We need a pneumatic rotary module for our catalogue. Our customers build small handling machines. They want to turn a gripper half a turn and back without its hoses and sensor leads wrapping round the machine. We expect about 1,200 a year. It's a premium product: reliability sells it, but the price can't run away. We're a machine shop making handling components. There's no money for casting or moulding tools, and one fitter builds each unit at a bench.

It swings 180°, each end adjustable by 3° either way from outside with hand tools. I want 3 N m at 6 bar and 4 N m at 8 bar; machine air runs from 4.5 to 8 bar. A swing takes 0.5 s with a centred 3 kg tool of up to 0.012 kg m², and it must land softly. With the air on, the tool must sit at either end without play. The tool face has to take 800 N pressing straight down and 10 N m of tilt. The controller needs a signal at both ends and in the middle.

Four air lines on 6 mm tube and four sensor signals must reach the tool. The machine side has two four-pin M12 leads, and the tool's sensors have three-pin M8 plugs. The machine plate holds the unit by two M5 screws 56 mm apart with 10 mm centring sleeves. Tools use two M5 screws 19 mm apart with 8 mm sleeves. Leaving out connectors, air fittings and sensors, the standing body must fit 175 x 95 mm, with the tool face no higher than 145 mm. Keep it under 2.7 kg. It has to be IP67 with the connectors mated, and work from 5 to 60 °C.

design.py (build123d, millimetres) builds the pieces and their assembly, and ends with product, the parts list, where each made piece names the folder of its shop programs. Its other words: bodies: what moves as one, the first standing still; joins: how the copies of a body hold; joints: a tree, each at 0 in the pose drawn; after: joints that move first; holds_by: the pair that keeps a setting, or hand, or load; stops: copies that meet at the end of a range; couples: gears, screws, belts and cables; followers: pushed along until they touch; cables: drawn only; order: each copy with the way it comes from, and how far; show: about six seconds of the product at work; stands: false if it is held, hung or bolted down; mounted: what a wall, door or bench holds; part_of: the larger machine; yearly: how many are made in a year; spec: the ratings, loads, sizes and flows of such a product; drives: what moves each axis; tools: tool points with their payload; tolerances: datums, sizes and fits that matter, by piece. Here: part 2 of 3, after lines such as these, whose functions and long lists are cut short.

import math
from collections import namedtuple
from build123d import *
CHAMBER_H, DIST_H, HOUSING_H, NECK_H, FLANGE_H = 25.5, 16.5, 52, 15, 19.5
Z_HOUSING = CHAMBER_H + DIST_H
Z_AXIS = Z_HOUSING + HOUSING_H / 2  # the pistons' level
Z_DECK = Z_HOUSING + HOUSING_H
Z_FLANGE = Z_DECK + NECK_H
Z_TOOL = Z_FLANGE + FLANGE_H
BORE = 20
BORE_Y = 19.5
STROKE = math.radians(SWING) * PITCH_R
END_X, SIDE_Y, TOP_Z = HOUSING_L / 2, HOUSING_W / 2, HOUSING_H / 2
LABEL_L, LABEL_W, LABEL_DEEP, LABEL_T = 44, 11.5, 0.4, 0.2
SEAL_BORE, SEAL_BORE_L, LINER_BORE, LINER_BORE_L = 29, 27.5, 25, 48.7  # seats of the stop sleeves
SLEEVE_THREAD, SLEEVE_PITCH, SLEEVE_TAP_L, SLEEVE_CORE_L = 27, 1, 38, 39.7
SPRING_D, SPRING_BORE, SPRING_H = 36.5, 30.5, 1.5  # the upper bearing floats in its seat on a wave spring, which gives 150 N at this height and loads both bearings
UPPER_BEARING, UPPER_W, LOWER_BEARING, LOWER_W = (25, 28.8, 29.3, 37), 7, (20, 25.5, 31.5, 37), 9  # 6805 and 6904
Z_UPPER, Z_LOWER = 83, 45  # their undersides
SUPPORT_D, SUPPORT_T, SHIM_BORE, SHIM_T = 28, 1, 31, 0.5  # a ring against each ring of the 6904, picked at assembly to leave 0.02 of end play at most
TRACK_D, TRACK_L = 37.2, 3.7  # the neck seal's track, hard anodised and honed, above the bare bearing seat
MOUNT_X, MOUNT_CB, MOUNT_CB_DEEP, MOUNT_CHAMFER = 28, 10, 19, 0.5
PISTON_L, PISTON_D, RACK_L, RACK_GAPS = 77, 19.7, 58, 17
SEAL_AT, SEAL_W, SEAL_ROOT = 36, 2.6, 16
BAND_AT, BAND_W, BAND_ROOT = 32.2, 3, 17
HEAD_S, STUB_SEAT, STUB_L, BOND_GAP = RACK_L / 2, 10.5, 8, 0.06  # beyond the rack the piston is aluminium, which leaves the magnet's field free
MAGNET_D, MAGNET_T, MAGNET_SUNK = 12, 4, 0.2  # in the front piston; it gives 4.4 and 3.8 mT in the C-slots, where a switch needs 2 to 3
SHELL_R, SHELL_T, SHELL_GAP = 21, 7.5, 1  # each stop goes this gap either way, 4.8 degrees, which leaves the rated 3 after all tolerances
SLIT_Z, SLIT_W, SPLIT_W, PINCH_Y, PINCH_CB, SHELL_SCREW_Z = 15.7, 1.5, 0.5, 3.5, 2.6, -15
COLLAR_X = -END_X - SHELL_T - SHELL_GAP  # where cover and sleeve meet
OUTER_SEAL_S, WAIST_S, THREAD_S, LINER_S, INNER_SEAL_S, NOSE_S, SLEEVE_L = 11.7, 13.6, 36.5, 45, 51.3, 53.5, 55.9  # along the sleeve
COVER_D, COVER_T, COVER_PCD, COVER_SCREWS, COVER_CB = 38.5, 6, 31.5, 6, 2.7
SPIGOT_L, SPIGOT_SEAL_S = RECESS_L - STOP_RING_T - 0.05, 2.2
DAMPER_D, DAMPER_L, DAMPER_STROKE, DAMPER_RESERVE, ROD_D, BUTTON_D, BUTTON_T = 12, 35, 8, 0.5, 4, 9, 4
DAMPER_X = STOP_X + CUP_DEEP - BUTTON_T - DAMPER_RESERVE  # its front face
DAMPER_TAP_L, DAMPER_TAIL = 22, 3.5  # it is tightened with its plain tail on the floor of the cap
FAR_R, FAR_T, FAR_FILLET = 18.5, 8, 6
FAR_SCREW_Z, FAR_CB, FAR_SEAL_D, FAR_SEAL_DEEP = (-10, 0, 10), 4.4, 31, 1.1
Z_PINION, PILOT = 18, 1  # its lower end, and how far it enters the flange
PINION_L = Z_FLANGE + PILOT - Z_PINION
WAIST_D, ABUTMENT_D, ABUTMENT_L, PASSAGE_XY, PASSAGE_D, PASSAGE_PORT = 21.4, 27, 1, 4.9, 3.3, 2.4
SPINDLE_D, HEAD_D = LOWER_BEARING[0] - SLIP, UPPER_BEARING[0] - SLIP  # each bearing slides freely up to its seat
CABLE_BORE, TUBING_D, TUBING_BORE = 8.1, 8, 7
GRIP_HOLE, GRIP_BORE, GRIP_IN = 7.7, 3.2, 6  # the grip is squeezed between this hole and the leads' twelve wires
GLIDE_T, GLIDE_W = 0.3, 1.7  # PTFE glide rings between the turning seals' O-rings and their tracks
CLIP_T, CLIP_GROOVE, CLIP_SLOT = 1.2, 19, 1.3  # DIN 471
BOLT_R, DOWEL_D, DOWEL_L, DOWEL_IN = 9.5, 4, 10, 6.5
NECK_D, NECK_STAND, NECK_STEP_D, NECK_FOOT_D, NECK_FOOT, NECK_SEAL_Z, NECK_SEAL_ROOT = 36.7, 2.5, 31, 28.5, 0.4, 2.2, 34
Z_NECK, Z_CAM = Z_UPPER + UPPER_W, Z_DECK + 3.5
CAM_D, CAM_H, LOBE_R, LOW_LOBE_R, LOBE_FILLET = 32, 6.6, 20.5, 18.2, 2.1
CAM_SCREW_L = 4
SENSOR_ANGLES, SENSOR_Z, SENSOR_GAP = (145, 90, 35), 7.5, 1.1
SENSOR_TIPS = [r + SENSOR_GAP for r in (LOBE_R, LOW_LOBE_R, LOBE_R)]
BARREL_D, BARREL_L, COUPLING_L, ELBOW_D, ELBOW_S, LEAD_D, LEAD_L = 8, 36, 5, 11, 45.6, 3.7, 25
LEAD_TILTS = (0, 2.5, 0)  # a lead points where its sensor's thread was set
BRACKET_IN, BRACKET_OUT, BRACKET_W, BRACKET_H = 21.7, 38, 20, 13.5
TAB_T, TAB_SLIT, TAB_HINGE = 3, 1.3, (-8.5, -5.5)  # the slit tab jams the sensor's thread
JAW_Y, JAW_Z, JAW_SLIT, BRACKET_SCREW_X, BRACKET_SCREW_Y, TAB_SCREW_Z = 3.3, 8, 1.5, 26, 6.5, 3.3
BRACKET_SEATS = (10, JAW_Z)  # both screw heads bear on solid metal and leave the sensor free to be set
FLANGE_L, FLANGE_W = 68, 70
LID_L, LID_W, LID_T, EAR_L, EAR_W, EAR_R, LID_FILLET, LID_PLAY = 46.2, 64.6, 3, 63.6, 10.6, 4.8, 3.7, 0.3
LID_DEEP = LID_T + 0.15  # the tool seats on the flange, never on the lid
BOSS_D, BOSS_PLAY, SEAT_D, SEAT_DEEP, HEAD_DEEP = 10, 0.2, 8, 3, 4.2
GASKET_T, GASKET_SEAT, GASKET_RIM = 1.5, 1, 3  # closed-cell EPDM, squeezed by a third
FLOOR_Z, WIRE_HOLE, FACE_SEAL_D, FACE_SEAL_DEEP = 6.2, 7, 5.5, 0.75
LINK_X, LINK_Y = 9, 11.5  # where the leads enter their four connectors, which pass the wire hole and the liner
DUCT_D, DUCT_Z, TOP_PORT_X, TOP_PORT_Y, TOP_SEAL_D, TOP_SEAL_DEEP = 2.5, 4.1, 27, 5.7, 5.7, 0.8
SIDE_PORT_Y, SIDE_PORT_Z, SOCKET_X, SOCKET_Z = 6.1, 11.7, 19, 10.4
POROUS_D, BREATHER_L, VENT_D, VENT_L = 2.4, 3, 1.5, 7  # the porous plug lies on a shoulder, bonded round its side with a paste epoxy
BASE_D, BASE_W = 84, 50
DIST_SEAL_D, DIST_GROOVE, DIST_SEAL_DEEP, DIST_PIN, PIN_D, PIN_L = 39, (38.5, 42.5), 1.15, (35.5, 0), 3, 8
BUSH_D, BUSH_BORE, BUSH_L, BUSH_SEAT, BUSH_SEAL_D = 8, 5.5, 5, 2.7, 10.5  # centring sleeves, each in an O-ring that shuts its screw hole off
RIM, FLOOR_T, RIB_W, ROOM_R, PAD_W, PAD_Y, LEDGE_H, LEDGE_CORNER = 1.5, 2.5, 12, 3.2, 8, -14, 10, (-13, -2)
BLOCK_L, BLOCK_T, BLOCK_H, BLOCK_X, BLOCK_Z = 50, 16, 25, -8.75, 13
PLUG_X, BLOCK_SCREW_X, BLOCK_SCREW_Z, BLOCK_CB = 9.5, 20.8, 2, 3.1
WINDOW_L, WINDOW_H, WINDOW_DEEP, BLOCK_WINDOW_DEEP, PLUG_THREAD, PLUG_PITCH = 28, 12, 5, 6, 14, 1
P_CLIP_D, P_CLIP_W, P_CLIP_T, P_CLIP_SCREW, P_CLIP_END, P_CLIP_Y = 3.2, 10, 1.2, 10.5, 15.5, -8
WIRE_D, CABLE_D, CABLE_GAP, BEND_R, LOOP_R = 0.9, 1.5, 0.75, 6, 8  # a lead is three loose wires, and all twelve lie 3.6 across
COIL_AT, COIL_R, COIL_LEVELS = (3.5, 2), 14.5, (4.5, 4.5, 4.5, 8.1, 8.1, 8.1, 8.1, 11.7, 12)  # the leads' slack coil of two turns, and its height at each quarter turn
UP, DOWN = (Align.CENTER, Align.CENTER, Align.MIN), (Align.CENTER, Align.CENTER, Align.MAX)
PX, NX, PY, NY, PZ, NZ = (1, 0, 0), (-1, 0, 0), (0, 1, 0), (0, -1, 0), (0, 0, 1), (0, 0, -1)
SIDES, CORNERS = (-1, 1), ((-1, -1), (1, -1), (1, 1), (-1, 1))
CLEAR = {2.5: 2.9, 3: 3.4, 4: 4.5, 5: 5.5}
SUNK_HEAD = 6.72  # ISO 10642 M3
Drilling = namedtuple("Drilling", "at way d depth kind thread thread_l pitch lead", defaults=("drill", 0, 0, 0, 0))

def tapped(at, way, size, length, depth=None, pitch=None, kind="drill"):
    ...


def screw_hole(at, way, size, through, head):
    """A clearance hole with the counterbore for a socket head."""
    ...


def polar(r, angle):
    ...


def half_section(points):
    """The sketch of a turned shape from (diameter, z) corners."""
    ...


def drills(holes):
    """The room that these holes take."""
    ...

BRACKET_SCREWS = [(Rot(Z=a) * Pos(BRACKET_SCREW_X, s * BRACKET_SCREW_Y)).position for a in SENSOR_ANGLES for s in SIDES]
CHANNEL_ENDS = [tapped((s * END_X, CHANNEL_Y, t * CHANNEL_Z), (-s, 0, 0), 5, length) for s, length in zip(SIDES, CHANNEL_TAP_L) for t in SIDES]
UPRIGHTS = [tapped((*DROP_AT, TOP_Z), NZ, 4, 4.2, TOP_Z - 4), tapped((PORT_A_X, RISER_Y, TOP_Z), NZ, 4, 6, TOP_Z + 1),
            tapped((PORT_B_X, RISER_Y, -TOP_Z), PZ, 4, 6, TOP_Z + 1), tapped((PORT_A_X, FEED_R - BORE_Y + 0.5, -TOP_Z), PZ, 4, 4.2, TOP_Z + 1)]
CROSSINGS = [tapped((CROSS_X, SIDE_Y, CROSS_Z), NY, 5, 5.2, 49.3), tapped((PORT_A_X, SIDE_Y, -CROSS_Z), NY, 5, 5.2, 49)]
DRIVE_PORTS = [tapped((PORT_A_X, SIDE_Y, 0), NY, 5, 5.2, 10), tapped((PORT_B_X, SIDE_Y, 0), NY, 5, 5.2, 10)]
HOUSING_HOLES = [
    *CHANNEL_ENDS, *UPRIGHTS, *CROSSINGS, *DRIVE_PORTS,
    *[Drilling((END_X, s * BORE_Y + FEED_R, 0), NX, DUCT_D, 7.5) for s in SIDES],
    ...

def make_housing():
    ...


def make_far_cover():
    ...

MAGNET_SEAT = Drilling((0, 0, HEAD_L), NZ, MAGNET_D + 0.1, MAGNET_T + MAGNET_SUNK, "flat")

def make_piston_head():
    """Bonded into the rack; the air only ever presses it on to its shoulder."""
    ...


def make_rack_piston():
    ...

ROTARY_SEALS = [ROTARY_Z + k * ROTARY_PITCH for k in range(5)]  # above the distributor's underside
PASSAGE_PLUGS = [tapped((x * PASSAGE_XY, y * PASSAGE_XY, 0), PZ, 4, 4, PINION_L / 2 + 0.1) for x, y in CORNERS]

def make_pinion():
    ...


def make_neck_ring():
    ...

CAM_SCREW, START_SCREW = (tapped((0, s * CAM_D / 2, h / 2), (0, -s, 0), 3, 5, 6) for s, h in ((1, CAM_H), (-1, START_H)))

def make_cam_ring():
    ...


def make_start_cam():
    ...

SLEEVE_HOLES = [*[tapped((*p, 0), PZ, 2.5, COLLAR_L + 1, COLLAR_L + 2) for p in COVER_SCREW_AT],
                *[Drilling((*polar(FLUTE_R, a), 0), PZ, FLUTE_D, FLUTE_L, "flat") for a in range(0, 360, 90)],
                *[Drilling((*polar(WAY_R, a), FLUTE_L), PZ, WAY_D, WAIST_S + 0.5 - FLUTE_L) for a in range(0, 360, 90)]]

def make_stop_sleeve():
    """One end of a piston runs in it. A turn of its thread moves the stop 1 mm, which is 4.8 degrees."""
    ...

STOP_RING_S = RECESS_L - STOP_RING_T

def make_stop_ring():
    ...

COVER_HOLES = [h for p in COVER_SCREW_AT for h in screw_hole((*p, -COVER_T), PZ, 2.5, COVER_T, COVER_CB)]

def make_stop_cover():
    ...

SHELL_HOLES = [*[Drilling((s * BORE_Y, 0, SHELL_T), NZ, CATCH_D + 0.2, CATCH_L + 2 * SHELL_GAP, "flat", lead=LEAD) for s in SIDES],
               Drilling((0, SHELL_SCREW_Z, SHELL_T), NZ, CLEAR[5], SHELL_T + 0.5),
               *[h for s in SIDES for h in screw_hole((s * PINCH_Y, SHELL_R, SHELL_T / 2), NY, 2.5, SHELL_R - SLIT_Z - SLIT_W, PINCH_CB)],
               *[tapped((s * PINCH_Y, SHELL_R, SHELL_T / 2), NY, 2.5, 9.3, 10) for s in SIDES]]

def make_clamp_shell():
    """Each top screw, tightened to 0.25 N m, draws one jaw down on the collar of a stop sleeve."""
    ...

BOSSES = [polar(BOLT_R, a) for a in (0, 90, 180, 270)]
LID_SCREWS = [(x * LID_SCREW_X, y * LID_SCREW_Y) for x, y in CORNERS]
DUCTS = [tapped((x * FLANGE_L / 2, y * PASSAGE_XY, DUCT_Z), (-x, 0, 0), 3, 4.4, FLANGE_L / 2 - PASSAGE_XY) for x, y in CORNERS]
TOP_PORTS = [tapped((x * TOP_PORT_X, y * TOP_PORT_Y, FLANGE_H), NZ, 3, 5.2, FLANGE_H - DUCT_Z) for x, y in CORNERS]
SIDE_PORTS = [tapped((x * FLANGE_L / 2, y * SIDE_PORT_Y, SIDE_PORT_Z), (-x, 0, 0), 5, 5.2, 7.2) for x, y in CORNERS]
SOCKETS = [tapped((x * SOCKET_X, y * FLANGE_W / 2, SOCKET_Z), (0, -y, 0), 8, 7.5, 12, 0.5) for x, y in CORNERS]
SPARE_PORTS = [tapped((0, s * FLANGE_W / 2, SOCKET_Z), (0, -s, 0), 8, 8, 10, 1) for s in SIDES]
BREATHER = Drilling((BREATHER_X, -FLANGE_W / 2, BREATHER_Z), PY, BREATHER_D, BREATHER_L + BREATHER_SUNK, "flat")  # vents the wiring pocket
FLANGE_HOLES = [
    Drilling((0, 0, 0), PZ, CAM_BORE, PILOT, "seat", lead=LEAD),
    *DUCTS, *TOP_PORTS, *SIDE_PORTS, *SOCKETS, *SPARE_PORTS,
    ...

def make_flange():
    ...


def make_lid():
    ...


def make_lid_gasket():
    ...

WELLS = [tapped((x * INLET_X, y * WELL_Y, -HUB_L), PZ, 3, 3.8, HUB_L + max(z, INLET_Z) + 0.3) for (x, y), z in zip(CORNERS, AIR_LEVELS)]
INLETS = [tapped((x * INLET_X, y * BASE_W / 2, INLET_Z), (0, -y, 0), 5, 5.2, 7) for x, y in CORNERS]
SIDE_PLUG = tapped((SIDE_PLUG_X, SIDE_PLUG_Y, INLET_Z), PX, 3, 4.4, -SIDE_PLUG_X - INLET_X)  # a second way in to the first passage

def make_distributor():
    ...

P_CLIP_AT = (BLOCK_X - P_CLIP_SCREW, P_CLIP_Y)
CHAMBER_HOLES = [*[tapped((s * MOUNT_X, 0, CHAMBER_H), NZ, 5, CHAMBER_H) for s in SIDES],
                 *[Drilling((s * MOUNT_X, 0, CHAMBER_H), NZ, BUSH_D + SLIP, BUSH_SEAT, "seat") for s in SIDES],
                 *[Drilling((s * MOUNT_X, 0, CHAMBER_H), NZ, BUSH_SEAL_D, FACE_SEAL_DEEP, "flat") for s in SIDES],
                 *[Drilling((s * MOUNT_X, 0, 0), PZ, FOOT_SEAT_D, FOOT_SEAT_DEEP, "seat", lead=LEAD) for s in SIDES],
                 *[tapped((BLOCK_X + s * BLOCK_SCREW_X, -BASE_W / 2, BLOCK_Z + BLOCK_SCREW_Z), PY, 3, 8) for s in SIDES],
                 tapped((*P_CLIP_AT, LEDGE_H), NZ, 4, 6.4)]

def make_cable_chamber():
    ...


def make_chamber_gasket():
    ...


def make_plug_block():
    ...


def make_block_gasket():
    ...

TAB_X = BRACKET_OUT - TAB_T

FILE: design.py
BRACKET_HOLES = [tapped((BRACKET_OUT, 0, SENSOR_Z), NX, BARREL_D, BRACKET_OUT - BRACKET_IN + 2, BRACKET_OUT - BRACKET_IN + 3.6, 1),
                 Drilling((BRACKET_OUT, BRACKET_SCREW_Y, TAB_SCREW_Z), NX, CLEAR[2.5], TAB_T + 0.2),
                 tapped((BRACKET_OUT, BRACKET_SCREW_Y, TAB_SCREW_Z), NX, 2.5, 8.7, 9.4),
                 *[h for s, z in zip(SIDES, BRACKET_SEATS) for h in screw_hole((BRACKET_SCREW_X, s * BRACKET_SCREW_Y, BRACKET_H), NZ, 2.5, BRACKET_H, BRACKET_H - z)]]


def make_sensor_bracket():
    with BuildPart() as bracket:
        with BuildSketch():
            with Locations((BRACKET_IN, 0)):
                Rectangle(BRACKET_OUT - BRACKET_IN, BRACKET_W, align=(Align.MIN, Align.CENTER))
            for y, side in zip(TAB_HINGE, (Align.MAX, Align.MIN)):
                with Locations((TAB_X, y)):
                    Rectangle(TAB_SLIT, BRACKET_W, align=(Align.MAX, side), mode=Mode.SUBTRACT)
        extrude(amount=BRACKET_H)
        with Locations((TAB_X - TAB_SLIT / 2, JAW_Y, JAW_Z)):
            Box(BRACKET_W, BRACKET_W, JAW_SLIT, align=(Align.MAX, Align.MIN, Align.MIN), mode=Mode.SUBTRACT)
        add(drills(BRACKET_HOLES), mode=Mode.SUBTRACT)
    return bracket.part


# ================================================================ bought parts
CAP_SCREW = {2.5: (4.5, 2), 3: (5.5, 2.5), 4: (7, 3), 5: (8.5, 4)}  # ISO 4762: head, key
FITTING_AF, FITTING_SEAL, FITTING_HEX, FITTING_BODY, FITTING_L, TUBE_D = 10.5, 0.4, 4.5, 14, 17.2, 6
M8_PINS, M12_PINS = [polar(1.7, a) for a in (30, 150, 270)], [polar(2.5, a) for a in (45, 135, 225, 315)]  # IEC 61076-2, A-coded
M8_FACE, M8_TAIL, M8_STUB, M12_FACE, M12_TAIL, SOLDER_CUP = 6.7, 6, 0.5, 14.6, 7, 3
M12_AF, M12_RIM, M12_SEAT, M12_SEAL_T, M12_FLANGE_T = 16, 17, 15, 1.5, 1.5
BANJO_D, BANJO_Z, BANJO_H, BANJO_REACH, STUD_D, STUD_AF, NEEDLE_D, NEEDLE_H, ORIFICE = 10.4, 8.6, 10.6, 19, 7, 8, 5, 24, 2.5
LINK_W, LINK_H, LINK_L, LINK_PITCH, LINK_IN, LINK_OUT = 5.5, 3.7, 9, 1.25, 3, 1.2


def turned(points, key=0, key_deep=0):
    """A round part from (diameter, z) corners, with a hexagon socket in its top if it has a key."""
    with BuildPart() as part:
        revolve(half_section(points), Axis.Z)
        if key:
            with BuildSketch(Plane.XY.offset(max(z for _, z in points))):
                RegularPolygon(key / 2, 6, major_radius=False, rotation=30)
            extrude(amount=-key_deep, mode=Mode.SUBTRACT)
    return part.part


def shank(d, length):
    return [(0, -length), (0.76 * d, -length), (d, 0.12 * d - length)]


def make_cap_screw(d, length):
    head, key = CAP_SCREW[d]
    return turned([*shank(d, length), (d, 0), (head, 0), (head, 0.9 * d), (head - 0.2 * d, d), (0, d)], key, 0.55 * d)


def make_set_screw(d, length):
    return turned([*shank(d, length), (d, 0), (0, 0)], d / 2, min(0.39 * length, 1.56))


def make_lid_screw():
    return turned([*shank(3, 8), (3, (3 - SUNK_HEAD) / 2), (SUNK_HEAD, 0), (0, 0)], 2, 1.3)


def make_head_plug(d, length, head, thick, key):
    return turned([*shank(d, length), (d, 0), (head, 0), (head, thick - 0.3), (head - 0.6, thick), (0, thick)], key, 2.5)


def make_tube(bore, outer, length):
    return turned([(bore, 0), (outer, 0), (outer, length), (bore, length)])


def make_pin(d, length, bore=0, lead=0.3):
    return turned([(bore, 0), (d - 2 * lead, 0), (d, lead), (d, length - lead), (d - 2 * lead, length), (bore, length)])


def make_o_ring(bore, cord):
    with BuildPart() as ring:
        Torus((bore + cord) / 2, cord / 2)
    return ring.part


def make_glide_ring(track, side):
    """A PTFE band on its track, with a raised edge each side of its O-ring; side is 1 round a shaft and -1 in a bore."""
    thin, edge = track + side * 2 * GLIDE_T, track + side * 4 * GLIDE_T
    return turned([(track, -GLIDE_W / 2), (edge, -GLIDE_W / 2), (thin, -GLIDE_W / 6), (thin, GLIDE_W / 6), (edge, GLIDE_W / 2), (track, GLIDE_W / 2)])


def make_lip_seal():
    """A U-cup whose lips open toward +z, drawn unsqueezed."""
    half, middle = SEAL_W / 2 - 0.2, (SEAL_ROOT + BORE) / 2
    return turned([(SEAL_ROOT, -half), (PISTON_D, -half), (BORE + 0.4, half - 0.3), (BORE, half), (middle + 1.2, half), (middle, 0),
                   (middle - 1.2, half), (SEAL_ROOT, half), (SEAL_ROOT - 0.3, half - 0.3)])


def make_lower_outer_ring():
    """With the shields, which lie back from its faces."""
    _, inner, lip, outer = LOWER_BEARING
    return turned([(lip, 0), (outer - 0.6, 0), (outer, 0.3), (outer, LOWER_W - 0.3), (outer - 0.6, LOWER_W), (lip, LOWER_W),
                   (lip, LOWER_W - 0.5), (inner + 0.5, LOWER_W - 0.5), (inner + 0.5, 0.5), (lip, 0.5)])


def make_guide_band():
    with BuildPart() as band:
        with BuildSketch():
            Circle(BORE / 2 - 0.02)
            Circle(BAND_ROOT / 2, mode=Mode.SUBTRACT)
            Rectangle(BORE, 1.5, align=(Align.MIN, Align.CENTER), mode=Mode.SUBTRACT)
        extrude(amount=BAND_W / 2 - 0.05, both=True)
    return band.part


def make_retaining_ring():
    inner, lug, back, gap = CLIP_GROOVE / 2, 4, 2.6, 3.6
    across = (gap + lug) / 2
    with BuildPart() as ring:
        with BuildSketch():
            with Locations((0, 0.2 * back)):
                Circle(inner + 0.8 * back)
            with Locations(*[(s * across, -0.6 * inner) for s in SIDES]):
                Rectangle(lug, inner + lug, align=(Align.CENTER, Align.MAX))
            Circle(inner + lug, mode=Mode.INTERSECT)
            Circle(inner, mode=Mode.SUBTRACT)
            Rectangle(gap, inner + 2 * lug, align=(Align.CENTER, Align.MAX), mode=Mode.SUBTRACT)
            with Locations(*[(s * across, -math.sqrt((inner + lug / 2) ** 2 - across**2)) for s in SIDES]):
                Circle(1, mode=Mode.SUBTRACT)
        extrude(amount=CLIP_T)
    return ring.part


def make_damper_body():
    room = DAMPER_STROKE + 6
    with BuildPart() as body:
        revolve(half_section([(0, -DAMPER_L), (DAMPER_D - 2, -DAMPER_L), (DAMPER_D - 2, DAMPER_TAIL - DAMPER_L), (DAMPER_D, DAMPER_TAIL - DAMPER_L + 1),
                              (DAMPER_D, -0.4), (DAMPER_D - 0.8, 0), (ROD_D + 0.05, 0), (ROD_D + 0.05, -room), (0, -room)]), Axis.Z)
        with GridLocations(0, DAMPER_D + 1, 1, 2):  # flats for an 11 mm spanner
            Box(DAMPER_D, 2, 6, align=DOWN, mode=Mode.SUBTRACT)
    return body.part


def make_damper_rod():
    tail = -DAMPER_STROKE - 6
    return turned([(0, tail), (ROD_D, tail), (ROD_D, 0), (BUTTON_D, 0), (BUTTON_D, BUTTON_T - 0.4), (BUTTON_D - 0.8, BUTTON_T), (0, BUTTON_T)])


def make_fitting_body():
    with BuildPart() as body:
        with BuildSketch(Plane.XY.offset(FITTING_SEAL)):
            RegularPolygon(FITTING_AF / 2, 6, major_radius=False, rotation=30)
        extrude(amount=FITTING_HEX)
        revolve(half_section([(0, 0), (13, 0), (13, FITTING_HEX - 0.4), (10.4, FITTING_SEAL + FITTING_HEX), (0, FITTING_SEAL + FITTING_HEX)]), Axis.Z, mode=Mode.INTERSECT)
        revolve(half_section([*shank(5, 4), (5, 0), (8, 0), (8, FITTING_SEAL), (10.4, FITTING_SEAL), (10.4, FITTING_BODY - 0.4), (9.6, FITTING_BODY), (0, FITTING_BODY)]), Axis.Z)
        revolve(half_section([(0, -4), (2.5, -4), (2.5, 3), (TUBE_D + 0.1, 3), (TUBE_D + 0.1, 9),
                              (9, 9), (9, 11), (8.4, 11), (8.4, FITTING_BODY), (0, FITTING_BODY)]), Axis.Z, mode=Mode.SUBTRACT)
    return body.part


def make_fitting_collar():
    return turned([(TUBE_D + 0.1, 10), (9, 10), (9, 11), (8.4, 11), (8.4, FITTING_L - 1.4), (10.5, FITTING_L - 1.4), (10.5, FITTING_L - 0.3), (9.9, FITTING_L), (TUBE_D + 0.1, FITTING_L)])


def make_flow_control_stud():
    # needle and check valve are left out of its bore
    top = BANJO_Z + BANJO_H / 2
    with BuildPart() as stud:
        revolve(half_section([*shank(5, 4), (5, 0), (STUD_AF, 0), (STUD_AF, BANJO_Z - BANJO_H / 2), (STUD_D, BANJO_Z - BANJO_H / 2), (STUD_D, top), (3, top),
                              (3, NEEDLE_H - 3), (NEEDLE_D, NEEDLE_H - 3), (NEEDLE_D, NEEDLE_H - 0.4), (NEEDLE_D - 0.8, NEEDLE_H), (0, NEEDLE_H)]), Axis.Z)
        for across, z, high in ((STUD_AF, top, 3), (STUD_AF - 2, top + 3, 2)):  # its hexagon, and the needle's lock nut
            with BuildSketch(Plane.XY.offset(z)):
                RegularPolygon(across / 2, 6, major_radius=False)
            extrude(amount=high)
        with Locations((0, 0, NEEDLE_H)):
            Box(NEEDLE_D, 0.8, 1, align=DOWN, mode=Mode.SUBTRACT)
        add(drills([Drilling((0, 0, -4), PZ, ORIFICE, BANJO_Z + 6), Drilling((0, 0, BANJO_Z), NY, ORIFICE, STUD_D)]), mode=Mode.SUBTRACT)
    return stud.part


def make_flow_control_banjo():
    outlet = Plane((0, 0, BANJO_Z), z_dir=NY)
    with BuildPart() as banjo:
        with Locations((0, 0, BANJO_Z)):
            Cylinder(BANJO_D / 2 + 0.3, BANJO_H)
        revolve(outlet * half_section([(0, 0), (BANJO_D, 0), (BANJO_D, BANJO_REACH - 3), (8.4, BANJO_REACH - 3), (8.4, BANJO_REACH - 1.4),
                                       (BANJO_D, BANJO_REACH - 1.4), (BANJO_D, BANJO_REACH), (0, BANJO_REACH)]), Axis(outlet.origin, NY))
        add(drills([Drilling((0, 0, 0), PZ, STUD_D, NEEDLE_H), Drilling((0, 0, BANJO_Z), NY, ORIFICE, BANJO_REACH),
                    Drilling((0, -BANJO_REACH, BANJO_Z), PY, TUBE_D + 0.1, BANJO_REACH - BANJO_D / 2, "flat")]), mode=Mode.SUBTRACT)
    return banjo.part


def link_nose():
    """The section of a lead connector's plug, with the rib that keys it."""
    with BuildSketch(Plane.XZ * Pos(0, LINK_H / 2), mode=Mode.PRIVATE) as nose:
        Rectangle(LINK_W - 1, LINK_H - 1.4)
        with Locations((LINK_PITCH, 0)):
            Rectangle(0.6, LINK_H / 2 - 0.4, align=(Align.CENTER, Align.MIN))
    return Pos(Y=LINK_L) * nose.sketch


def make_link_socket():
    with BuildPart() as socket:
        Box(LINK_W, LINK_L, LINK_H, align=(Align.CENTER, Align.MIN, Align.MIN))
        extrude(link_nose(), LINK_IN, dir=NY, mode=Mode.SUBTRACT)
    return socket.part


def make_link_plug():
    with BuildPart() as plug:
        extrude(link_nose(), LINK_IN, dir=NY)
        with Locations((0, LINK_L, LINK_H / 2)):
            Box(LINK_W, LINK_OUT, LINK_H - 0.5, align=(Align.CENTER, Align.MIN, Align.CENTER))
    return plug.part


def make_socket_shell():
    # the M8 x 1 coupling thread inside is drawn as its core
    with BuildPart() as shell:
        with BuildSketch():
            RegularPolygon(5.1, 6, major_radius=False, rotation=30)
        extrude(amount=1.2)
        revolve(half_section([(0, -M8_TAIL), (8, -M8_TAIL), (8, 0), (10, 0), (10, M8_FACE - 0.5), (9, M8_FACE), (0, M8_FACE)]), Axis.Z)
        revolve(half_section([(0, -M8_TAIL), (6, -M8_TAIL), (6, 0.5), (7, 0.5), (7, M8_FACE), (0, M8_FACE)]), Axis.Z, mode=Mode.SUBTRACT)
    return shell.part


def make_socket_insert():
    with BuildPart() as insert:
        revolve(half_section([(0, -M8_TAIL), (6, -M8_TAIL), (6, 0.5), (7, 0.5), (7, 1), (5.6, 1), (5.6, M8_FACE - 0.3), (0, M8_FACE - 0.3)]), Axis.Z)
        with Locations(*[(*p, M8_FACE) for p in M8_PINS]):
            Cylinder(0.6, 6, align=DOWN, mode=Mode.SUBTRACT)
        with Locations(*[(*p, -M8_TAIL) for p in M8_PINS]):
            Cylinder(0.6, M8_STUB, align=DOWN)
    return insert.part


def make_plug_shell():
    with BuildPart() as shell:
        with BuildSketch(Plane.XY.offset(M12_SEAL_T)):
            RegularPolygon(M12_AF / 2, 6, major_radius=False)
            Circle(M12_RIM / 2, mode=Mode.INTERSECT)
        extrude(amount=M12_FLANGE_T)
        revolve(half_section([*shank(PLUG_THREAD, M12_TAIL), (PLUG_THREAD, 0), (M12_SEAT, 0), (M12_SEAT, M12_SEAL_T), (11, M12_SEAL_T), (11, 5.5), (12, 6),
                              (12, M12_FACE - 0.4), (11.2, M12_FACE), (0, M12_FACE)]), Axis.Z)
        Cylinder(4.6, 2 * M12_FACE, mode=Mode.SUBTRACT)
    return shell.part


def make_plug_insert():
    with BuildPart() as insert:
        revolve(half_section([(0, -M12_TAIL), (9.2, -M12_TAIL), (9.2, M12_FACE - 0.2), (8.3, M12_FACE - 0.2), (8.3, 5), (0, 5)]), Axis.Z)
        with Locations(Rot(Z=-45) * Pos(4, 0, 5)):  # the coding key
            Box(1, 1.4, M12_FACE - 5.5, align=UP)
        with Locations(*M12_PINS):
            Hole(0.5)
    return insert.part


def make_plug_pin():
    return turned([(0, -M12_TAIL - SOLDER_CUP), (1, -M12_TAIL - SOLDER_CUP), (1, M12_FACE - 3), (0.4, M12_FACE - 2.5), (0, M12_FACE - 2.5)])


def make_sensor_barrel():
    return turned([(0, 0), (BARREL_D - 1, 0), (BARREL_D, 0.5), (BARREL_D, BARREL_L + COUPLING_L), (0, BARREL_L + COUPLING_L)])


def make_sensor_lead():
    with BuildPart() as lead:
        with BuildSketch(Plane.XZ) as section:
            Polygon((0, BARREL_L + COUPLING_L), (BARREL_D / 2, BARREL_L + COUPLING_L), (BARREL_D / 2, BARREL_L), (4.4, BARREL_L), (ELBOW_D / 2, BARREL_L + 2),
                    (ELBOW_D / 2, ELBOW_S + ELBOW_D / 2), (0, ELBOW_S + ELBOW_D / 2), align=None)
            fillet(section.vertices().group_by(Axis.Y)[-1].sort_by(Axis.X)[-1], ELBOW_D / 2 - 0.3)
        revolve(axis=Axis.Z)
        outlet = Plane((0, 0, ELBOW_S + 0.5), z_dir=PX)
        revolve(outlet * half_section([(0, 0), (8.4, 0), (8.4, 7), (4.6, 11), (LEAD_D, 11), (LEAD_D, LEAD_L), (0, LEAD_L)]), Axis(outlet.origin, PX))
    return lead.part


def make_p_clip():
    r, bend = (P_CLIP_D + P_CLIP_T) / 2, 1 + P_CLIP_T / 2
    middle, upper = r + P_CLIP_T / 2, 1.5 * P_CLIP_T + 0.2
    fall = math.degrees(math.asin((middle - upper - bend) / (r + bend)))
    knee = polar(r + bend, fall)[0]
    with BuildPart() as clip:
        with BuildLine(Plane.XZ) as path:
            Line((P_CLIP_END, P_CLIP_T / 2), (0, P_CLIP_T / 2))
            CenterArc((0, middle), r, -90, -270 - fall)
            CenterArc((knee, upper + bend), bend, 180 - fall, 90 + fall)
            Line((knee, upper), (P_CLIP_END, upper))
        with BuildSketch(Plane((P_CLIP_END, 0, P_CLIP_T / 2), x_dir=PY, z_dir=NX)):
            Rectangle(P_CLIP_W, P_CLIP_T)
        sweep(path=path.line)
        with Locations((P_CLIP_SCREW, 0)):
            Hole(2.2)
        fillet(clip.edges().filter_by(Axis.Z).group_by(Axis.X)[-1], 0.4 * P_CLIP_W)
    return clip.part


def make_label():
    with BuildPart() as label:
        with BuildSketch():
            SlotOverall(LABEL_L - 0.4, LABEL_W - 0.4)
        extrude(amount=LABEL_T)
    return label.part


# ================================================================ places
def facing(at, way):
    """A frame at a point, its z the given way and its y upward where it can be."""
    return Plane(at, x_dir=PX if way[2] else (-way[1], way[0], 0), z_dir=way).location


def seated(frame, holes, sunk=0):
    """The frames of screws or plugs in these holes, sunk below their mouths."""
    return [frame * facing(h.at, tuple(-w for w in h.way)) * Pos(Z=-sunk) for h in holes]


AT_HOUSING, AT_DIST, AT_PINION, AT_CAM, AT_FLANGE = (Pos(Z=z) for z in (Z_AXIS, CHAMBER_H, Z_PINION, Z_CAM, Z_FLANGE))
AT_PISTONS = [facing((-s * STROKE / 2, s * BORE_Y, Z_AXIS), PX) * Rot(Z=90 + 90 * s) for s in SIDES]  # front, back
AT_STOPS = [facing((COLLAR_X, s * BORE_Y, Z_AXIS), PX) for s in SIDES]
AT_DAMPERS = [facing((DAMPER_X, s * BORE_Y, Z_AXIS), PX) for s in SIDES]
AT_SHELL, AT_FAR = facing((-END_X - SHELL_T, 0, Z_AXIS), PX), facing((END_X, 0, Z_AXIS), PX)
AT_BLOCK = facing((BLOCK_X, -BASE_W / 2, BLOCK_Z), NY)
AT_PLUGS = [AT_BLOCK * Pos(s * PLUG_X, 0, BLOCK_T) for s in SIDES]
AT_BRACKETS = [Pos(Z=Z_DECK) * Rot(Z=a) for a in SENSOR_ANGLES]
AT_SENSORS = [at * facing((tip, 0, SENSOR_Z), PX) for at, tip in zip(AT_BRACKETS, SENSOR_TIPS)]
AT_SOCKETS = seated(AT_FLANGE, SOCKETS)
AT_FITTINGS, AT_THROTTLES = seated(AT_FLANGE, SIDE_PORTS) + seated(AT_DIST, INLETS), seated(AT_HOUSING, DRIVE_PORTS)
AT_LINKS = [AT_FLANGE * Pos(x * LINK_X, y * LINK_Y, FLOOR_Z) * Rot(Z=90 - 90 * y) for x, y in CORNERS]
AT_START_CAM = AT_CAM * Pos(Z=CAM_H)
SQUEEZE = (GASKET_T - GASKET_SEAT) / 2

if __name__ == "__main__":
    piston, sleeve, stop_ring, stop_cover, bracket = make_rack_piston(), make_stop_sleeve(), make_stop_ring(), make_stop_cover(), make_sensor_bracket()
    damper, damper_rod, band, lip_seal = make_damper_body(), make_damper_rod(), make_guide_band(), make_lip_seal()
    fitting, collar, socket, socket_insert = make_fitting_body(), make_fitting_collar(), make_socket_shell(), make_socket_insert()
    plug, plug_insert, plug_pin, barrel, lead = make_plug_shell(), make_plug_insert(), make_plug_pin(), make_sensor_barrel(), make_sensor_lead()
    small_screw, pinch_screw, bracket_screw, lid_screw = make_cap_screw(2.5, 8), make_cap_screw(2.5, 6), make_cap_screw(2.5, 14), make_lid_screw()
    plug_m3, plug_m4, plug_m5, top_plug = make_set_screw(3, 3), make_set_screw(4, 3), make_set_screw(5, 4), make_set_screw(3, 4)
    end_plug, blank_plug = make_head_plug(5, 4, 7.7, 2.3, 2.5), make_head_plug(8, 5.5, 12, 1.5, 3)
    assembly = Compound(children=[
        AT_HOUSING * make_housing(),  # Housing-1
        *[at * end_plug for at in seated(AT_HOUSING, CHANNEL_ENDS)],  # Channel plug
        *[at * plug_m4 for at in seated(AT_HOUSING, UPRIGHTS, 0.1) + seated(AT_PINION, PASSAGE_PLUGS)],  # Drilling plug M4
        *[at * plug_m5 for at in seated(AT_HOUSING, CROSSINGS)],  # Drilling plug M5
        *[at * plug_m3 for at in seated(AT_FLANGE, DUCTS, 0.5) + seated(AT_DIST, WELLS) + seated(AT_DIST, [SIDE_PLUG])],  # Drilling plug M3
        facing((0, LABEL_DEEP - SIDE_Y, Z_AXIS), NY) * make_label(),  # Label-1
        AT_FAR * make_far_cover(),  # Far cover-1
        *[AT_FAR * Pos(s * BORE_Y, 0, FAR_SEAL_DEEP / 2) * make_o_ring(28, 1.5) for s in SIDES],  # Far cover O-ring
        *[AT_FAR * Pos(0, z, FAR_T - FAR_CB) * make_cap_screw(4, 12) for z in FAR_SCREW_Z],  # Far cover screw
        *[at * piston for at in AT_PISTONS],  # Rack piston
        *[at * Pos(Z=HEAD_S) * make_piston_head() for at in AT_PISTONS],  # Piston head
        *[at * Pos(Z=s * SEAL_AT) * Rot(X=90 - 90 * s) * lip_seal for at in AT_PISTONS for s in SIDES],  # Piston seal
        *[at * Pos(Z=s * BAND_AT) * band for at in AT_PISTONS for s in SIDES],  # Guide band
        AT_PISTONS[0] * Pos(Z=PISTON_L / 2 - MAGNET_SEAT.depth) * make_pin(MAGNET_D, MAGNET_T, lead=0.15),  # Piston magnet-1
        *[at * sleeve for at in AT_STOPS],  # Stop sleeve
        *[at * Pos(Z=OUTER_SEAL_S) * make_o_ring(26.5, 1.5) for at in AT_STOPS],  # Sleeve outer O-ring
        *[at * Pos(Z=INNER_SEAL_S) * make_o_ring(22.5, 1.5) for at in AT_STOPS],  # Sleeve inner O-ring
        *[at * Pos(Z=STOP_RING_S) * stop_ring for at in AT_STOPS],  # Stop ring
        *[at * stop_cover for at in AT_STOPS],  # Stop cover
        *[at * Pos(Z=SPIGOT_SEAL_S) * make_o_ring(22.5, 1.5) for at in AT_STOPS],  # Stop cover O-ring
        *[screw * small_screw for at in AT_STOPS for screw in seated(at, COVER_HOLES[::2], COVER_CB)],  # Stop cover screw
        *[at * damper for at in AT_DAMPERS],  # Shock absorber body
        *[at * Pos(Z=out) * damper_rod for at, out in zip(AT_DAMPERS, (DAMPER_STROKE, DAMPER_RESERVE))],  # Shock absorber rod
        AT_SHELL * make_clamp_shell(),  # Clamp shell-1
        AT_SHELL * facing((0, SHELL_SCREW_Z, 0), NZ) * make_cap_screw(5, 16),  # Shell screw-1
        *[at * pinch_screw for at in seated(AT_SHELL, SHELL_HOLES[-2:], PINCH_CB)],  # Pinch screw
        AT_PINION * make_pinion(),  # Pinion-1
        Pos(Z=Z_UPPER - SPRING_H) * make_tube(SPRING_BORE, SPRING_D, SPRING_H),  # Wave spring-1
        Pos(Z=Z_UPPER) * make_tube(*UPPER_BEARING[:2], UPPER_W),  # Upper bearing inner ring-1
        Pos(Z=Z_UPPER) * make_pin(UPPER_BEARING[3], UPPER_W, UPPER_BEARING[2]),  # Upper bearing outer ring-1
        Pos(Z=Z_LOWER) * make_tube(*LOWER_BEARING[:2], LOWER_W),  # Lower bearing inner ring-1
        Pos(Z=Z_LOWER) * make_lower_outer_ring(),  # Lower bearing outer ring-1
        Pos(Z=Z_LOWER + LOWER_W) * make_tube(LOWER_BEARING[0] + 0.1, SUPPORT_D, SUPPORT_T),  # Inner shim ring-1
        Pos(Z=Z_LOWER - SHIM_T) * make_tube(SHIM_BORE, LOWER_BEARING[3] - 0.1, SHIM_T),  # Outer shim ring-1
        Pos(Z=Z_LOWER - CLIP_T) * make_retaining_ring(),  # Retaining ring-1
        Pos(Z=Z_NECK) * make_neck_ring(),  # Neck ring-1
        Pos(Z=Z_NECK + NECK_SEAL_Z) * make_o_ring(NECK_SEAL_ROOT, 1.5),  # Neck seal-1
        Pos(Z=Z_NECK + NECK_SEAL_Z) * make_glide_ring(TRACK_D, -1),  # Neck glide ring-1
        AT_CAM * make_cam_ring(),  # Cam ring-1
        AT_START_CAM * make_start_cam(),  # Start cam-1

        *[seated(at, [hole], (CAM_D - HEAD_D) / 2 - CAM_SCREW_L)[0] * make_set_screw(3, CAM_SCREW_L) for at, hole in ((AT_CAM, CAM_SCREW), (AT_START_CAM, START_SCREW))],  # Cam set screw
        *[AT_FLANGE * Pos(s * BOLT_R, 0, PILOT - DOWEL_IN) * make_pin(DOWEL_D, DOWEL_L, lead=0.4) for s in SIDES],  # Flange dowel
        AT_FLANGE * make_flange(),  # Flange-1
        *[AT_FLANGE * Pos(x * PASSAGE_XY, y * PASSAGE_XY, PILOT + FACE_SEAL_DEEP / 2) * make_o_ring(3.5, 1) for x, y in CORNERS],  # Passage O-ring
        *[Pos(0, s * BOLT_R, Z_TOOL - HEAD_DEEP) * make_cap_screw(4, 20) for s in SIDES],  # Flange screw
        *[at * top_plug for at in seated(AT_FLANGE, TOP_PORTS, 0.3)],  # Top port plug
        *[at * make_o_ring(4, 1) for at in seated(AT_FLANGE, TOP_PORTS, TOP_SEAL_DEEP - 0.5)],  # Top port O-ring
        *[at * blank_plug for at in seated(AT_FLANGE, SPARE_PORTS)],  # Blanking plug
        seated(AT_FLANGE, [BREATHER], BREATHER.depth)[0] * make_pin(POROUS_D, BREATHER_L, lead=0.2),  # Breather-1
        *[at * socket for at in AT_SOCKETS],  # M8 socket shell
        *[at * socket_insert for at in AT_SOCKETS],  # M8 socket insert
        *[at * make_link_socket() for at in AT_LINKS],  # Lead connector socket
        *[at * make_link_plug() for at in AT_LINKS],  # Lead connector plug
        AT_PINION * Pos(Z=PINION_L - GRIP_IN) * make_tube(GRIP_BORE, TUBING_D, GRIP_IN),  # Cable grip-1
        AT_PINION * Pos(Z=-0.5) * make_tube(TUBING_BORE, TUBING_D, PINION_L - GRIP_IN),  # Cable liner-1
        Pos(Z=Z_TOOL - LID_DEEP - GASKET_SEAT - SQUEEZE) * make_lid_gasket(),  # Lid gasket-1
        Pos(Z=Z_TOOL - LID_DEEP) * make_lid(),  # Lid-1
        *[Pos(*p, Z_TOOL - LID_DEEP + LID_T / 2) * make_o_ring(BOSS_D, 1) for p in BOSSES],  # Boss O-ring
        *[Pos(*p, Z_TOOL - LID_DEEP + LID_T) * lid_screw for p in LID_SCREWS],  # Lid screw
        *[at * fitting for at in AT_FITTINGS],  # Push-in fitting body
        *[at * collar for at in AT_FITTINGS],  # Push-in fitting collar
        *[at * make_flow_control_stud() for at in AT_THROTTLES],  # Flow control stud
        *[at * make_flow_control_banjo() for at in AT_THROTTLES],  # Flow control banjo
        *[at * bracket for at in AT_BRACKETS],  # Sensor bracket
        *[Pos(p.X, p.Y, Z_DECK + z) * bracket_screw for p, z in zip(BRACKET_SCREWS, BRACKET_SEATS * len(SENSOR_ANGLES))],  # Bracket screw
        *[seated(at, BRACKET_HOLES[1:2])[0] * small_screw for at in AT_BRACKETS],  # Sensor lock screw
        *[at * barrel for at in AT_SENSORS],  # Proximity sensor
        *[at * Rot(Z=tilt) * lead for at, tilt in zip(AT_SENSORS, LEAD_TILTS)],  # Proximity sensor lead
        AT_DIST * make_distributor(),  # Distributor-1
        *[AT_DIST * Pos(Z=z) * make_o_ring(20.5, 1.5) for z in ROTARY_SEALS],  # Rotary seal
        *[AT_DIST * Pos(Z=z) * make_glide_ring(SPINDLE_D, 1) for z in ROTARY_SEALS],  # Rotary glide ring
        Pos(Z=Z_HOUSING - DIST_SEAL_DEEP / 2) * make_o_ring(DIST_SEAL_D, 1.5),  # Distributor O-ring-1
        Pos(*DIST_PIN, Z_HOUSING - PIN_L / 2) * make_pin(PIN_D, PIN_L),  # Distributor dowel-1
        Location() * make_cable_chamber(),  # Cable chamber-1
        Pos(Z=CHAMBER_H - GASKET_SEAT - SQUEEZE) * make_chamber_gasket(),  # Chamber gasket-1
        *[Pos(s * MOUNT_X, 0, CHAMBER_H - BUSH_SEAT) * make_pin(BUSH_D, BUSH_L, BUSH_BORE) for s in SIDES],  # Centring sleeve
        *[Pos(s * MOUNT_X, 0, CHAMBER_H - FACE_SEAL_DEEP / 2) * make_o_ring(8.5, 1) for s in SIDES],  # Base screw O-ring
        *[Pos(s * MOUNT_X, 0, Z_DECK - MOUNT_CB_DEEP) * make_cap_screw(5, 60) for s in SIDES],  # Base screw
        Pos(BLOCK_X, P_CLIP_Y, LEDGE_H) * Rot(Z=180) * make_p_clip(),  # Cable clip-1
        Pos(*P_CLIP_AT, LEDGE_H + 2 * P_CLIP_T + 0.2) * make_cap_screw(4, 8),  # Cable clip screw-1
        AT_BLOCK * make_plug_block(),  # Plug block-1
        AT_BLOCK * Pos(Z=-SQUEEZE) * make_block_gasket(),  # Block gasket-1
        *[AT_BLOCK * Pos(s * BLOCK_SCREW_X, BLOCK_SCREW_Z, BLOCK_T - BLOCK_CB) * make_cap_screw(3, 20) for s in SIDES],  # Block screw
        *[at * plug for at in AT_PLUGS],  # M12 plug shell
        *[at * Pos(Z=-0.15) * make_tube(M12_SEAT, M12_RIM, M12_SEAL_T + 0.3) for at in AT_PLUGS],  # M12 plug seal
        *[at * plug_insert for at in AT_PLUGS],  # M12 plug insert
        *[at * Pos(*p) * plug_pin for at in AT_PLUGS for p in M12_PINS],  # M12 plug pin
    ])


# ================================================================ product
def copies(piece, *numbers):
    return [f"{piece}-{n}" for n in numbers]


def first(piece, count, start=1):
    return copies(piece, *range(start, start + count))


def put(names, way=None, travel=20, **more):
    return {"put": names, **({"from": list(way), "travel": travel} if way else {}), **more}


def screw_in(piece, holes, start=1, travel=12):
    return [put([name], [-w for w in h.way], travel) for name, h in zip(first(piece, len(holes), start), holes)]


def group(name, steps, way, travel):
    return [{"group": name, "steps": steps}, put(["@" + name], way, travel)]


def thread(male, d, pitch, start, end):
    return {"male": male, "d": d, "pitch": pitch, "from": list(start), "to": list(end)}


def threads_of(holes):
    return [thread(False, h.thread, h.pitch, h.at, [p + w * h.thread_l for p, w in zip(h.at, h.way)]) for h in holes if h.thread]


def made(folder, material, finish, **more):
    return {"folder": folder, "material": material, "finish": finish, **more}


def bought(name, material, finish, grams, male=None, **more):
    """male: diameter, pitch and the two ends along z of its outside thread."""
    threads = {"threads": [thread(True, *male[:2], (0, 0, male[2]), (0, 0, male[3]))]} if male else {}
    return {"bought": name, "material": material, "finish": finish, "grams": grams, **threads, **more}


def o_ring(size):
    return {"bought": f"ORING {size}", "material": "rubber NBR", "finish": "black rubber"}


def screw(size):
    return {"bought": size, "finish": "zinc steel"}


def signal_lead(x, y):
    """From its connector between the bosses, down the pinion, round the coil and through the clip to its M12 plug."""
    a, b, r = x * CABLE_GAP, y * CABLE_GAP, LOOP_R
    floor, level, inward, pin = Z_FLANGE + FLOOR_Z, LEDGE_H + P_CLIP_T + P_CLIP_D / 2, [-x, -y, 0], M12_PINS[0][0]
    over, out = floor + LINK_H / 2 + 1, CABLE_GAP + polar(BEND_R, 45)[0]
    coil = [["frame", [c + p for c, p in zip(COIL_AT, polar(COIL_R - b, 90 * k))] + [z + a], [*polar(1, 90 * k + 90), 0]] for k, z in enumerate(COIL_LEVELS, 1)]
    return {"d": CABLE_D, "finish": "black rubber", "through": [
        ["swivel", [x * LINK_X, y * LINK_Y, floor + LINK_H / 2], [0, -y, 0]], ["swivel", [x * out, y * out, over], inward],
        ["swivel", [a, b, over - BEND_R], NZ], ["swivel", [a, b, Z_FLANGE + PILOT - GRIP_IN], NZ],
        ["frame", [a, b, COIL_LEVELS[0] + r], NZ], ["frame", [r, b, COIL_LEVELS[0] + a], PX], ["frame", [2 * r - b, r, COIL_LEVELS[0] + a], PY], *coil,
        ["frame", [BLOCK_X + b, COIL_AT[1] + COIL_R + BLOCK_X - COIL_AT[0], level + a], NY], ["frame", [BLOCK_X + b, P_CLIP_Y - P_CLIP_W / 2, level + a], NY],
        ["frame", [BLOCK_X + y * (PLUG_X - pin), M12_TAIL + SOLDER_CUP - BASE_W / 2 - BLOCK_T, BLOCK_Z + x * pin], NY]]}


def socket_wires(x, y):
    """The three wires of an M8 socket cross the pocket to the far connector, which gives them slack for plugging."""
    rear, end, r = FLANGE_W / 2 - M8_TAIL - M8_STUB, LINK_Y + LINK_L + LINK_OUT, 3 * WIRE_D
    middle = Z_FLANGE + (FLOOR_Z + SOCKET_Z) / 2 + x * (r + WIRE_D / 2)  # one passes over the other
    return [{"d": WIRE_D, "finish": "black rubber", "through": [
        ["swivel", [x * SOCKET_X + u, y * rear, Z_FLANGE + SOCKET_Z + v], [0, -y, 0]],
        ["swivel", [x * (SOCKET_X - 2 * r) + u, y * (rear - 1.5 * r), Z_FLANGE + SOCKET_Z + k * WIRE_D], [-x, 0, 0]],
        ["swivel", [0, y * (end + 2 * r), middle + k * WIRE_D], [-x, 0, 0]],
        ["swivel", [-x * LINK_X + k * LINK_PITCH, y * end, Z_FLANGE + FLOOR_Z + LINK_H / 2], [0, -y, 0]]]} for k, (u, v) in zip((1, 0, -1), M8_PINS)]


def mouth(fitting, at=(0, 0, FITTING_BODY)):
    return [round(v, 2) for v in (fitting * Pos(*at)).position]


def fit(at, d, size, **more):
    """A toleranced diameter, by a point on its axis."""
    return {"at": list(at), "d": d, "size": size, **more}


def piston_parts(n):
    return [f"Rack piston-{n}", f"Piston head-{n}", *first("Piston seal", 2, 2 * n - 1), *first("Guide band", 2, 2 * n - 1), *["Piston magnet-1"] * (n == 1)]


def stop_parts(n):
    return [f"{piece}-{n}" for piece in ("Stop sleeve", "Sleeve outer O-ring", "Sleeve inner O-ring", "Stop ring", "Stop cover", "Stop cover O-ring", "Shock absorber body")] \
        + first("Stop cover screw", COVER_SCREWS, COVER_SCREWS * (n - 1) + 1)


def fittings(holes, start):
    return [put([f"Push-in fitting body-{n}", f"Push-in fitting collar-{n}"], [-w for w in h.way], 10) for n, h in enumerate(holes, start)]


BRONZE, BLACK, STEEL = "#b09870 anodised aluminium", "#262426 anodised aluminium", "case-hardening steel 16MnCr5"
AL, AL_HARD, GENERAL = "aluminium 6061-T6", "aluminium 7075-T6", "ISO 2768-mK"
FITTING = "slim push-in air fitting M5 with sealing ring, 6 mm tube, straight, 10 bar"
DAMPER = "hydraulic shock absorber M12x1, 8 mm stroke, 5 J, with return spring, for use in pressure chambers to 8 bar"
SENSOR = "inductive proximity sensor M8x1, PNP, 24 V, flush, 2 mm, with M8 plug"
THROTTLE = "one-way flow control valve M5, 6 mm tube, exhaust throttling, swivelling banjo, needle with lock nut, 10 bar"
SOCKET = "M8 panel socket, 3 poles, front mount M8x0.5, sealed, 60 V 3 A, with three potted wires of 40 mm"
PLUG = "M12 panel plug, A-coded, 4 pins, front mount M14x1, sealed, 250 V 4 A, with six potted high-flex wires of 400 mm"
LINK = "wire-to-wire connector, 3 poles, 1.25 mm pitch, keyed, 50 V 1 A"
THRUST_BEARING = "deep groove ball bearing 6904-2Z, 20 x 37 x 9, static rating 3.65 kN"
RACKS = list(zip((1, 2), ("front", "back"), SIDES))
STOP_TURN = 360 * SHELL_GAP / SLEEVE_PITCH

product = {
    "name": "Pneumatic rotary module, 180 degrees, with air and signal feed-through",
    "yearly": 1200,
    "part_of": "handling machine",
    "stands": False,
    "mounted": ["Cable chamber-1"],
    "pieces": {
        "Housing": made("housing", "aluminium 6063-T6", BRONZE, threads=[
            *threads_of(HOUSING_HOLES),
            *[thread(False, SLEEVE_THREAD, SLEEVE_PITCH, (SEAL_BORE_L - END_X, s * BORE_Y, 0), (SLEEVE_TAP_L - END_X, s * BORE_Y, 0)) for s in SIDES]]),
        "Far cover": made("far_cover", AL, BLACK),
        "Rack piston": made("rack_piston", STEEL, "steel"),
        "Piston head": made("piston_head", AL, "aluminium"),
        "Pinion": made("pinion", STEEL, "ground steel"),
        "Stop sleeve": made("stop_sleeve", AL_HARD, "#6a6866 anodised aluminium", threads=[
            *threads_of(SLEEVE_HOLES), thread(True, SLEEVE_THREAD, SLEEVE_PITCH, (0, 0, THREAD_S), (0, 0, LINER_S))]),
        "Stop ring": made("stop_ring", "alloy steel 42CrMo4", "blackened steel"),
        "Stop cover": made("stop_cover", AL_HARD, BLACK),
        "Clamp shell": made("clamp_shell", AL_HARD, BLACK),
        "Neck ring": made("neck_ring", "stainless steel 303", "stainless steel"),
        "Cam ring": made("cam_ring", "free-cutting steel 11SMnPb30", "nickel"),
        "Start cam": made("start_cam", "free-cutting steel 11SMnPb30", "nickel"),
        "Flange": made("flange", AL, BRONZE, threads=threads_of(FLANGE_HOLES)),
        "Lid": made("lid", "aluminium 5052-H32", "#4b4949 anodised aluminium"),
        "Lid gasket": made("lid_gasket", "foam", "black rubber"),  # all three gaskets are closed-cell EPDM, drawn unsqueezed
        "Distributor": made("distributor", AL, BRONZE),
        "Cable chamber": made("cable_chamber", AL, BRONZE, threads=threads_of(CHAMBER_HOLES)),
        "Chamber gasket": made("chamber_gasket", "foam", "black rubber"),
        "Plug block": made("plug_block", AL, BLACK),
        "Block gasket": made("block_gasket", "foam", "black rubber"),
        "Sensor bracket": made("sensor_bracket", AL, BLACK, threads=threads_of(BRACKET_HOLES)),
        # each bearing is drawn as its two rings, without balls and cage
        "Upper bearing inner ring": {"bought": "BEARING 6805"}, "Upper bearing outer ring": {"bought": "BEARING 6805"},
        "Lower bearing inner ring": bought(THRUST_BEARING, "bearing steel", "ground steel", 14), "Lower bearing outer ring": bought(THRUST_BEARING, "bearing steel", "ground steel", 23),
        "Inner shim ring": bought("shim ring 20 x 28 x 1, steel, DIN 988, made up to size at assembly", "steel", "steel", 2.4),
        "Outer shim ring": bought("bearing shim ring 31 x 37 x 0.5, steel, made up to size at assembly", "steel", "steel", 1.2),
        "Retaining ring": bought("shaft circlip DIN 471 20 x 1.2, groove 19 x 1.3", "spring steel", "blackened spring steel", 1.3, flexible=True),
        # the wave spring is drawn as the room that it takes
        "Wave spring": bought("wave spring for a 37 mm bearing seat, 150 N at 1.5 mm high", "spring steel", "blackened spring steel", 1.2, flexible=True),
        "Piston seal": bought("pneumatic piston lip seal 20 x 16 x 2.2, U-cup, NBR, 12 bar", "rubber NBR", "black rubber", 0.3),
        "Boss O-ring": o_ring("10x1"), "Sleeve outer O-ring": o_ring("26.5x1.5"), "Sleeve inner O-ring": o_ring("22.5x1.5"),
        "Stop cover O-ring": o_ring("22.5x1.5"), "Far cover O-ring": o_ring("28x1.5"), "Neck seal": o_ring("34x1.5"), "Rotary seal": o_ring("20.5x1.5"),
        "Distributor O-ring": o_ring("39x1.5"), "Passage O-ring": o_ring("3.5x1"), "Top port O-ring": o_ring("4x1"), "Base screw O-ring": o_ring("8.5x1"),
        "Rotary glide ring": bought("PTFE glide ring for a 20 mm shaft, for an O-ring of 1.5 cord", "PTFE", "brown plastic", 0.1, flexible=True),
        "Neck glide ring": bought("PTFE glide ring for a 37 mm bore, for an O-ring of 1.5 cord", "PTFE", "brown plastic", 0.2, flexible=True),
        "Guide band": bought("split piston guide ring 20 x 17 x 3, filled PTFE", "PTFE", "brown plastic", 0.6, flexible=True),
        "Piston magnet": {"bought": "MAGNET 12x4"},
        "Shock absorber body": bought(DAMPER, "steel", "blackened steel", 22, (DAMPER_D, 1, 0, DAMPER_TAIL - DAMPER_L)),
        "Shock absorber rod": bought(DAMPER, "steel", "chrome", 3),
        "Push-in fitting body": bought(FITTING, "brass", "nickel", 6, (5, 0.8, 0, -4)),
        "Push-in fitting collar": bought(FITTING, "pom", "black plastic", 0.3),
        "Flow control stud": bought(THROTTLE, "brass", "nickel", 6.5, (5, 0.8, 0, -4)),
        "Flow control banjo": bought(THROTTLE, "pbt", "black plastic", 1.8),
        "Lead connector socket": bought(LINK, "pa66", "white plastic", 0.2), "Lead connector plug": bought(LINK, "pa66", "white plastic", 0.1),
        "M8 socket shell": bought(SOCKET, "brass", "nickel", 3.5, (8, 0.5, 0, -M8_TAIL)),
        "M8 socket insert": bought(SOCKET, "pa66", "black plastic", 0.7),
        "M12 plug shell": bought(PLUG, "brass", "nickel", 12, (PLUG_THREAD, PLUG_PITCH, 0, -M12_TAIL)),
        "M12 plug seal": bought(PLUG, "rubber NBR", "black rubber", 0.1),
        "M12 plug insert": bought(PLUG, "pa66", "black plastic", 1.2),
        "M12 plug pin": bought(PLUG, "brass", "gold", 0.15),
        "Proximity sensor": bought(SENSOR, "stainless steel", "nickel", 7, (BARREL_D, 1, 0, BARREL_L + COUPLING_L)),
        "Proximity sensor lead": bought("M8 cable socket, 3 poles, angled, screw coupling, with moulded lead", "pur", "black plastic", 3,
                                        threads=[thread(False, BARREL_D, 1, (0, 0, BARREL_L), (0, 0, BARREL_L + COUPLING_L))]),
        "Channel plug": bought("sealing screw plug M5, hexagon socket 2.5", "stainless steel", "stainless steel", 1.3, (5, 0.8, 0, -4)),
        "Blanking plug": bought("sealing screw plug M8x1, flat head, hexagon socket 3", "brass", "nickel", 3.4, (8, 1, 0, -5.5)),
        "Breather": bought("sintered bronze vent plug 2.4 x 3, 5 micron, water-repellent", "sintered bronze", "bronze", 0.1),
        "Cable grip": bought("silicone tube 8 x 3.2, 6 long, slit", "silicone", "black rubber", 0.3),
        "Cable liner": bought("polyurethane sleeving 8 x 7, 86 long", "TPU", "clear", 1.2),
        "Cable clip": bought("nylon P-clip 3.2 mm, 10 wide, M4, black", "pa6", "black plastic", 0.6, flexible=True),
        "Label": bought("self-adhesive film label, oval 43.6 x 11.1", "PET", "#12406e plastic", 0.1),
        "Centring sleeve": bought("centring sleeve 8 h6 x 5.5 x 5, hardened", "steel", "ground steel", 1),
        "Flange dowel": {"bought": "ISO2338 4x10"}, "Distributor dowel": {"bought": "ISO2338 3x8"},
        # plugs go in with thread sealant; all screws have thread lock, and those that the user sets (pinch, cam and sensor lock screws) a nylon patch in its place
        "Drilling plug M3": screw("ISO4026 M3x3"), "Drilling plug M4": screw("ISO4026 M4x3"), "Drilling plug M5": screw("ISO4026 M5x4"),
        "Top port plug": screw("ISO4026 M3x4"), "Cam set screw": screw("ISO4026 M3x4"), "Lid screw": screw("ISO10642 M3x8"),
        "Stop cover screw": screw("ISO4762 M2.5x8"), "Sensor lock screw": screw("ISO4762 M2.5x8"), "Pinch screw": screw("ISO4762 M2.5x6"),
        "Bracket screw": screw("ISO4762 M2.5x14"), "Block screw": screw("ISO4762 M3x20"), "Cable clip screw": screw("ISO4762 M4x8"),
        "Far cover screw": screw("ISO4762 M4x12"), "Flange screw": screw("ISO4762 M4x20"),
        "Shell screw": screw("ISO4762 M5x16"), "Base screw": screw("ISO4762 M5x60"),
    },
    "bodies": {
        "frame": ["Housing-1"],
        "swivel": ["Pinion-1", "Upper bearing inner ring-1", "Lower bearing inner ring-1", "Inner shim ring-1", "Retaining ring-1", "Neck ring-1", "Neck seal-1", "Neck glide ring-1",
                   "Cam ring-1", "Start cam-1", "Flange-1", "Breather-1", "Cable grip-1", "Cable liner-1", "Lid gasket-1", "Lid-1", *first("Drilling plug M4", 4, 5),
                   *[c for p in ("Cam set screw", "Flange dowel", "Flange screw", "Blanking plug") for c in first(p, 2)],
                   *[c for p in ("Drilling plug M3", "Passage O-ring", "Top port plug", "Top port O-ring", "M8 socket shell", "M8 socket insert", "Lid screw",
                                 "Boss O-ring", "Lead connector socket", "Lead connector plug", "Push-in fitting body", "Push-in fitting collar") for c in first(p, 4)]],
        **{f"{side} piston": piston_parts(n) for n, side, _ in RACKS},
        **{f"{side} stop": stop_parts(n) for n, side, _ in RACKS},
        **{f"{side} damper": [f"Shock absorber rod-{n}"] for n, side, _ in RACKS},
    },
    "joins": [
        ["Label-1", "Housing-1", "glue"], ["Neck ring-1", "Pinion-1", "press"], ["Cable liner-1", "Pinion-1", "glue"], ["Cable grip-1", "Pinion-1", "press"],
        ["Breather-1", "Flange-1", "glue"], ["Upper bearing inner ring-1", "Pinion-1", "press"], ["Lower bearing inner ring-1", "Pinion-1", "press"],
        ["Piston magnet-1", "Piston head-1", "glue"], *[[f"Piston head-{n}", f"Rack piston-{n}", "glue"] for n in (1, 2)],
        *[[f"Lead connector socket-{n}", "Flange-1", "glue"] for n in range(1, 5)],  # each on a strip of adhesive tape
        *[[f"Top port O-ring-{n}", "Flange-1", "press"] for n in range(1, 5)],
        *[[f"M8 socket insert-{n}", f"M8 socket shell-{n}", "press"] for n in range(1, 5)],  # the connectors are sold with inserts and pins pressed in
        *[[f"M12 plug insert-{n}", f"M12 plug shell-{n}", "press"] for n in (1, 2)], *[[f"M12 plug pin-{n + 1}", f"M12 plug insert-{n // 4 + 1}", "press"] for n in range(8)],
    ],
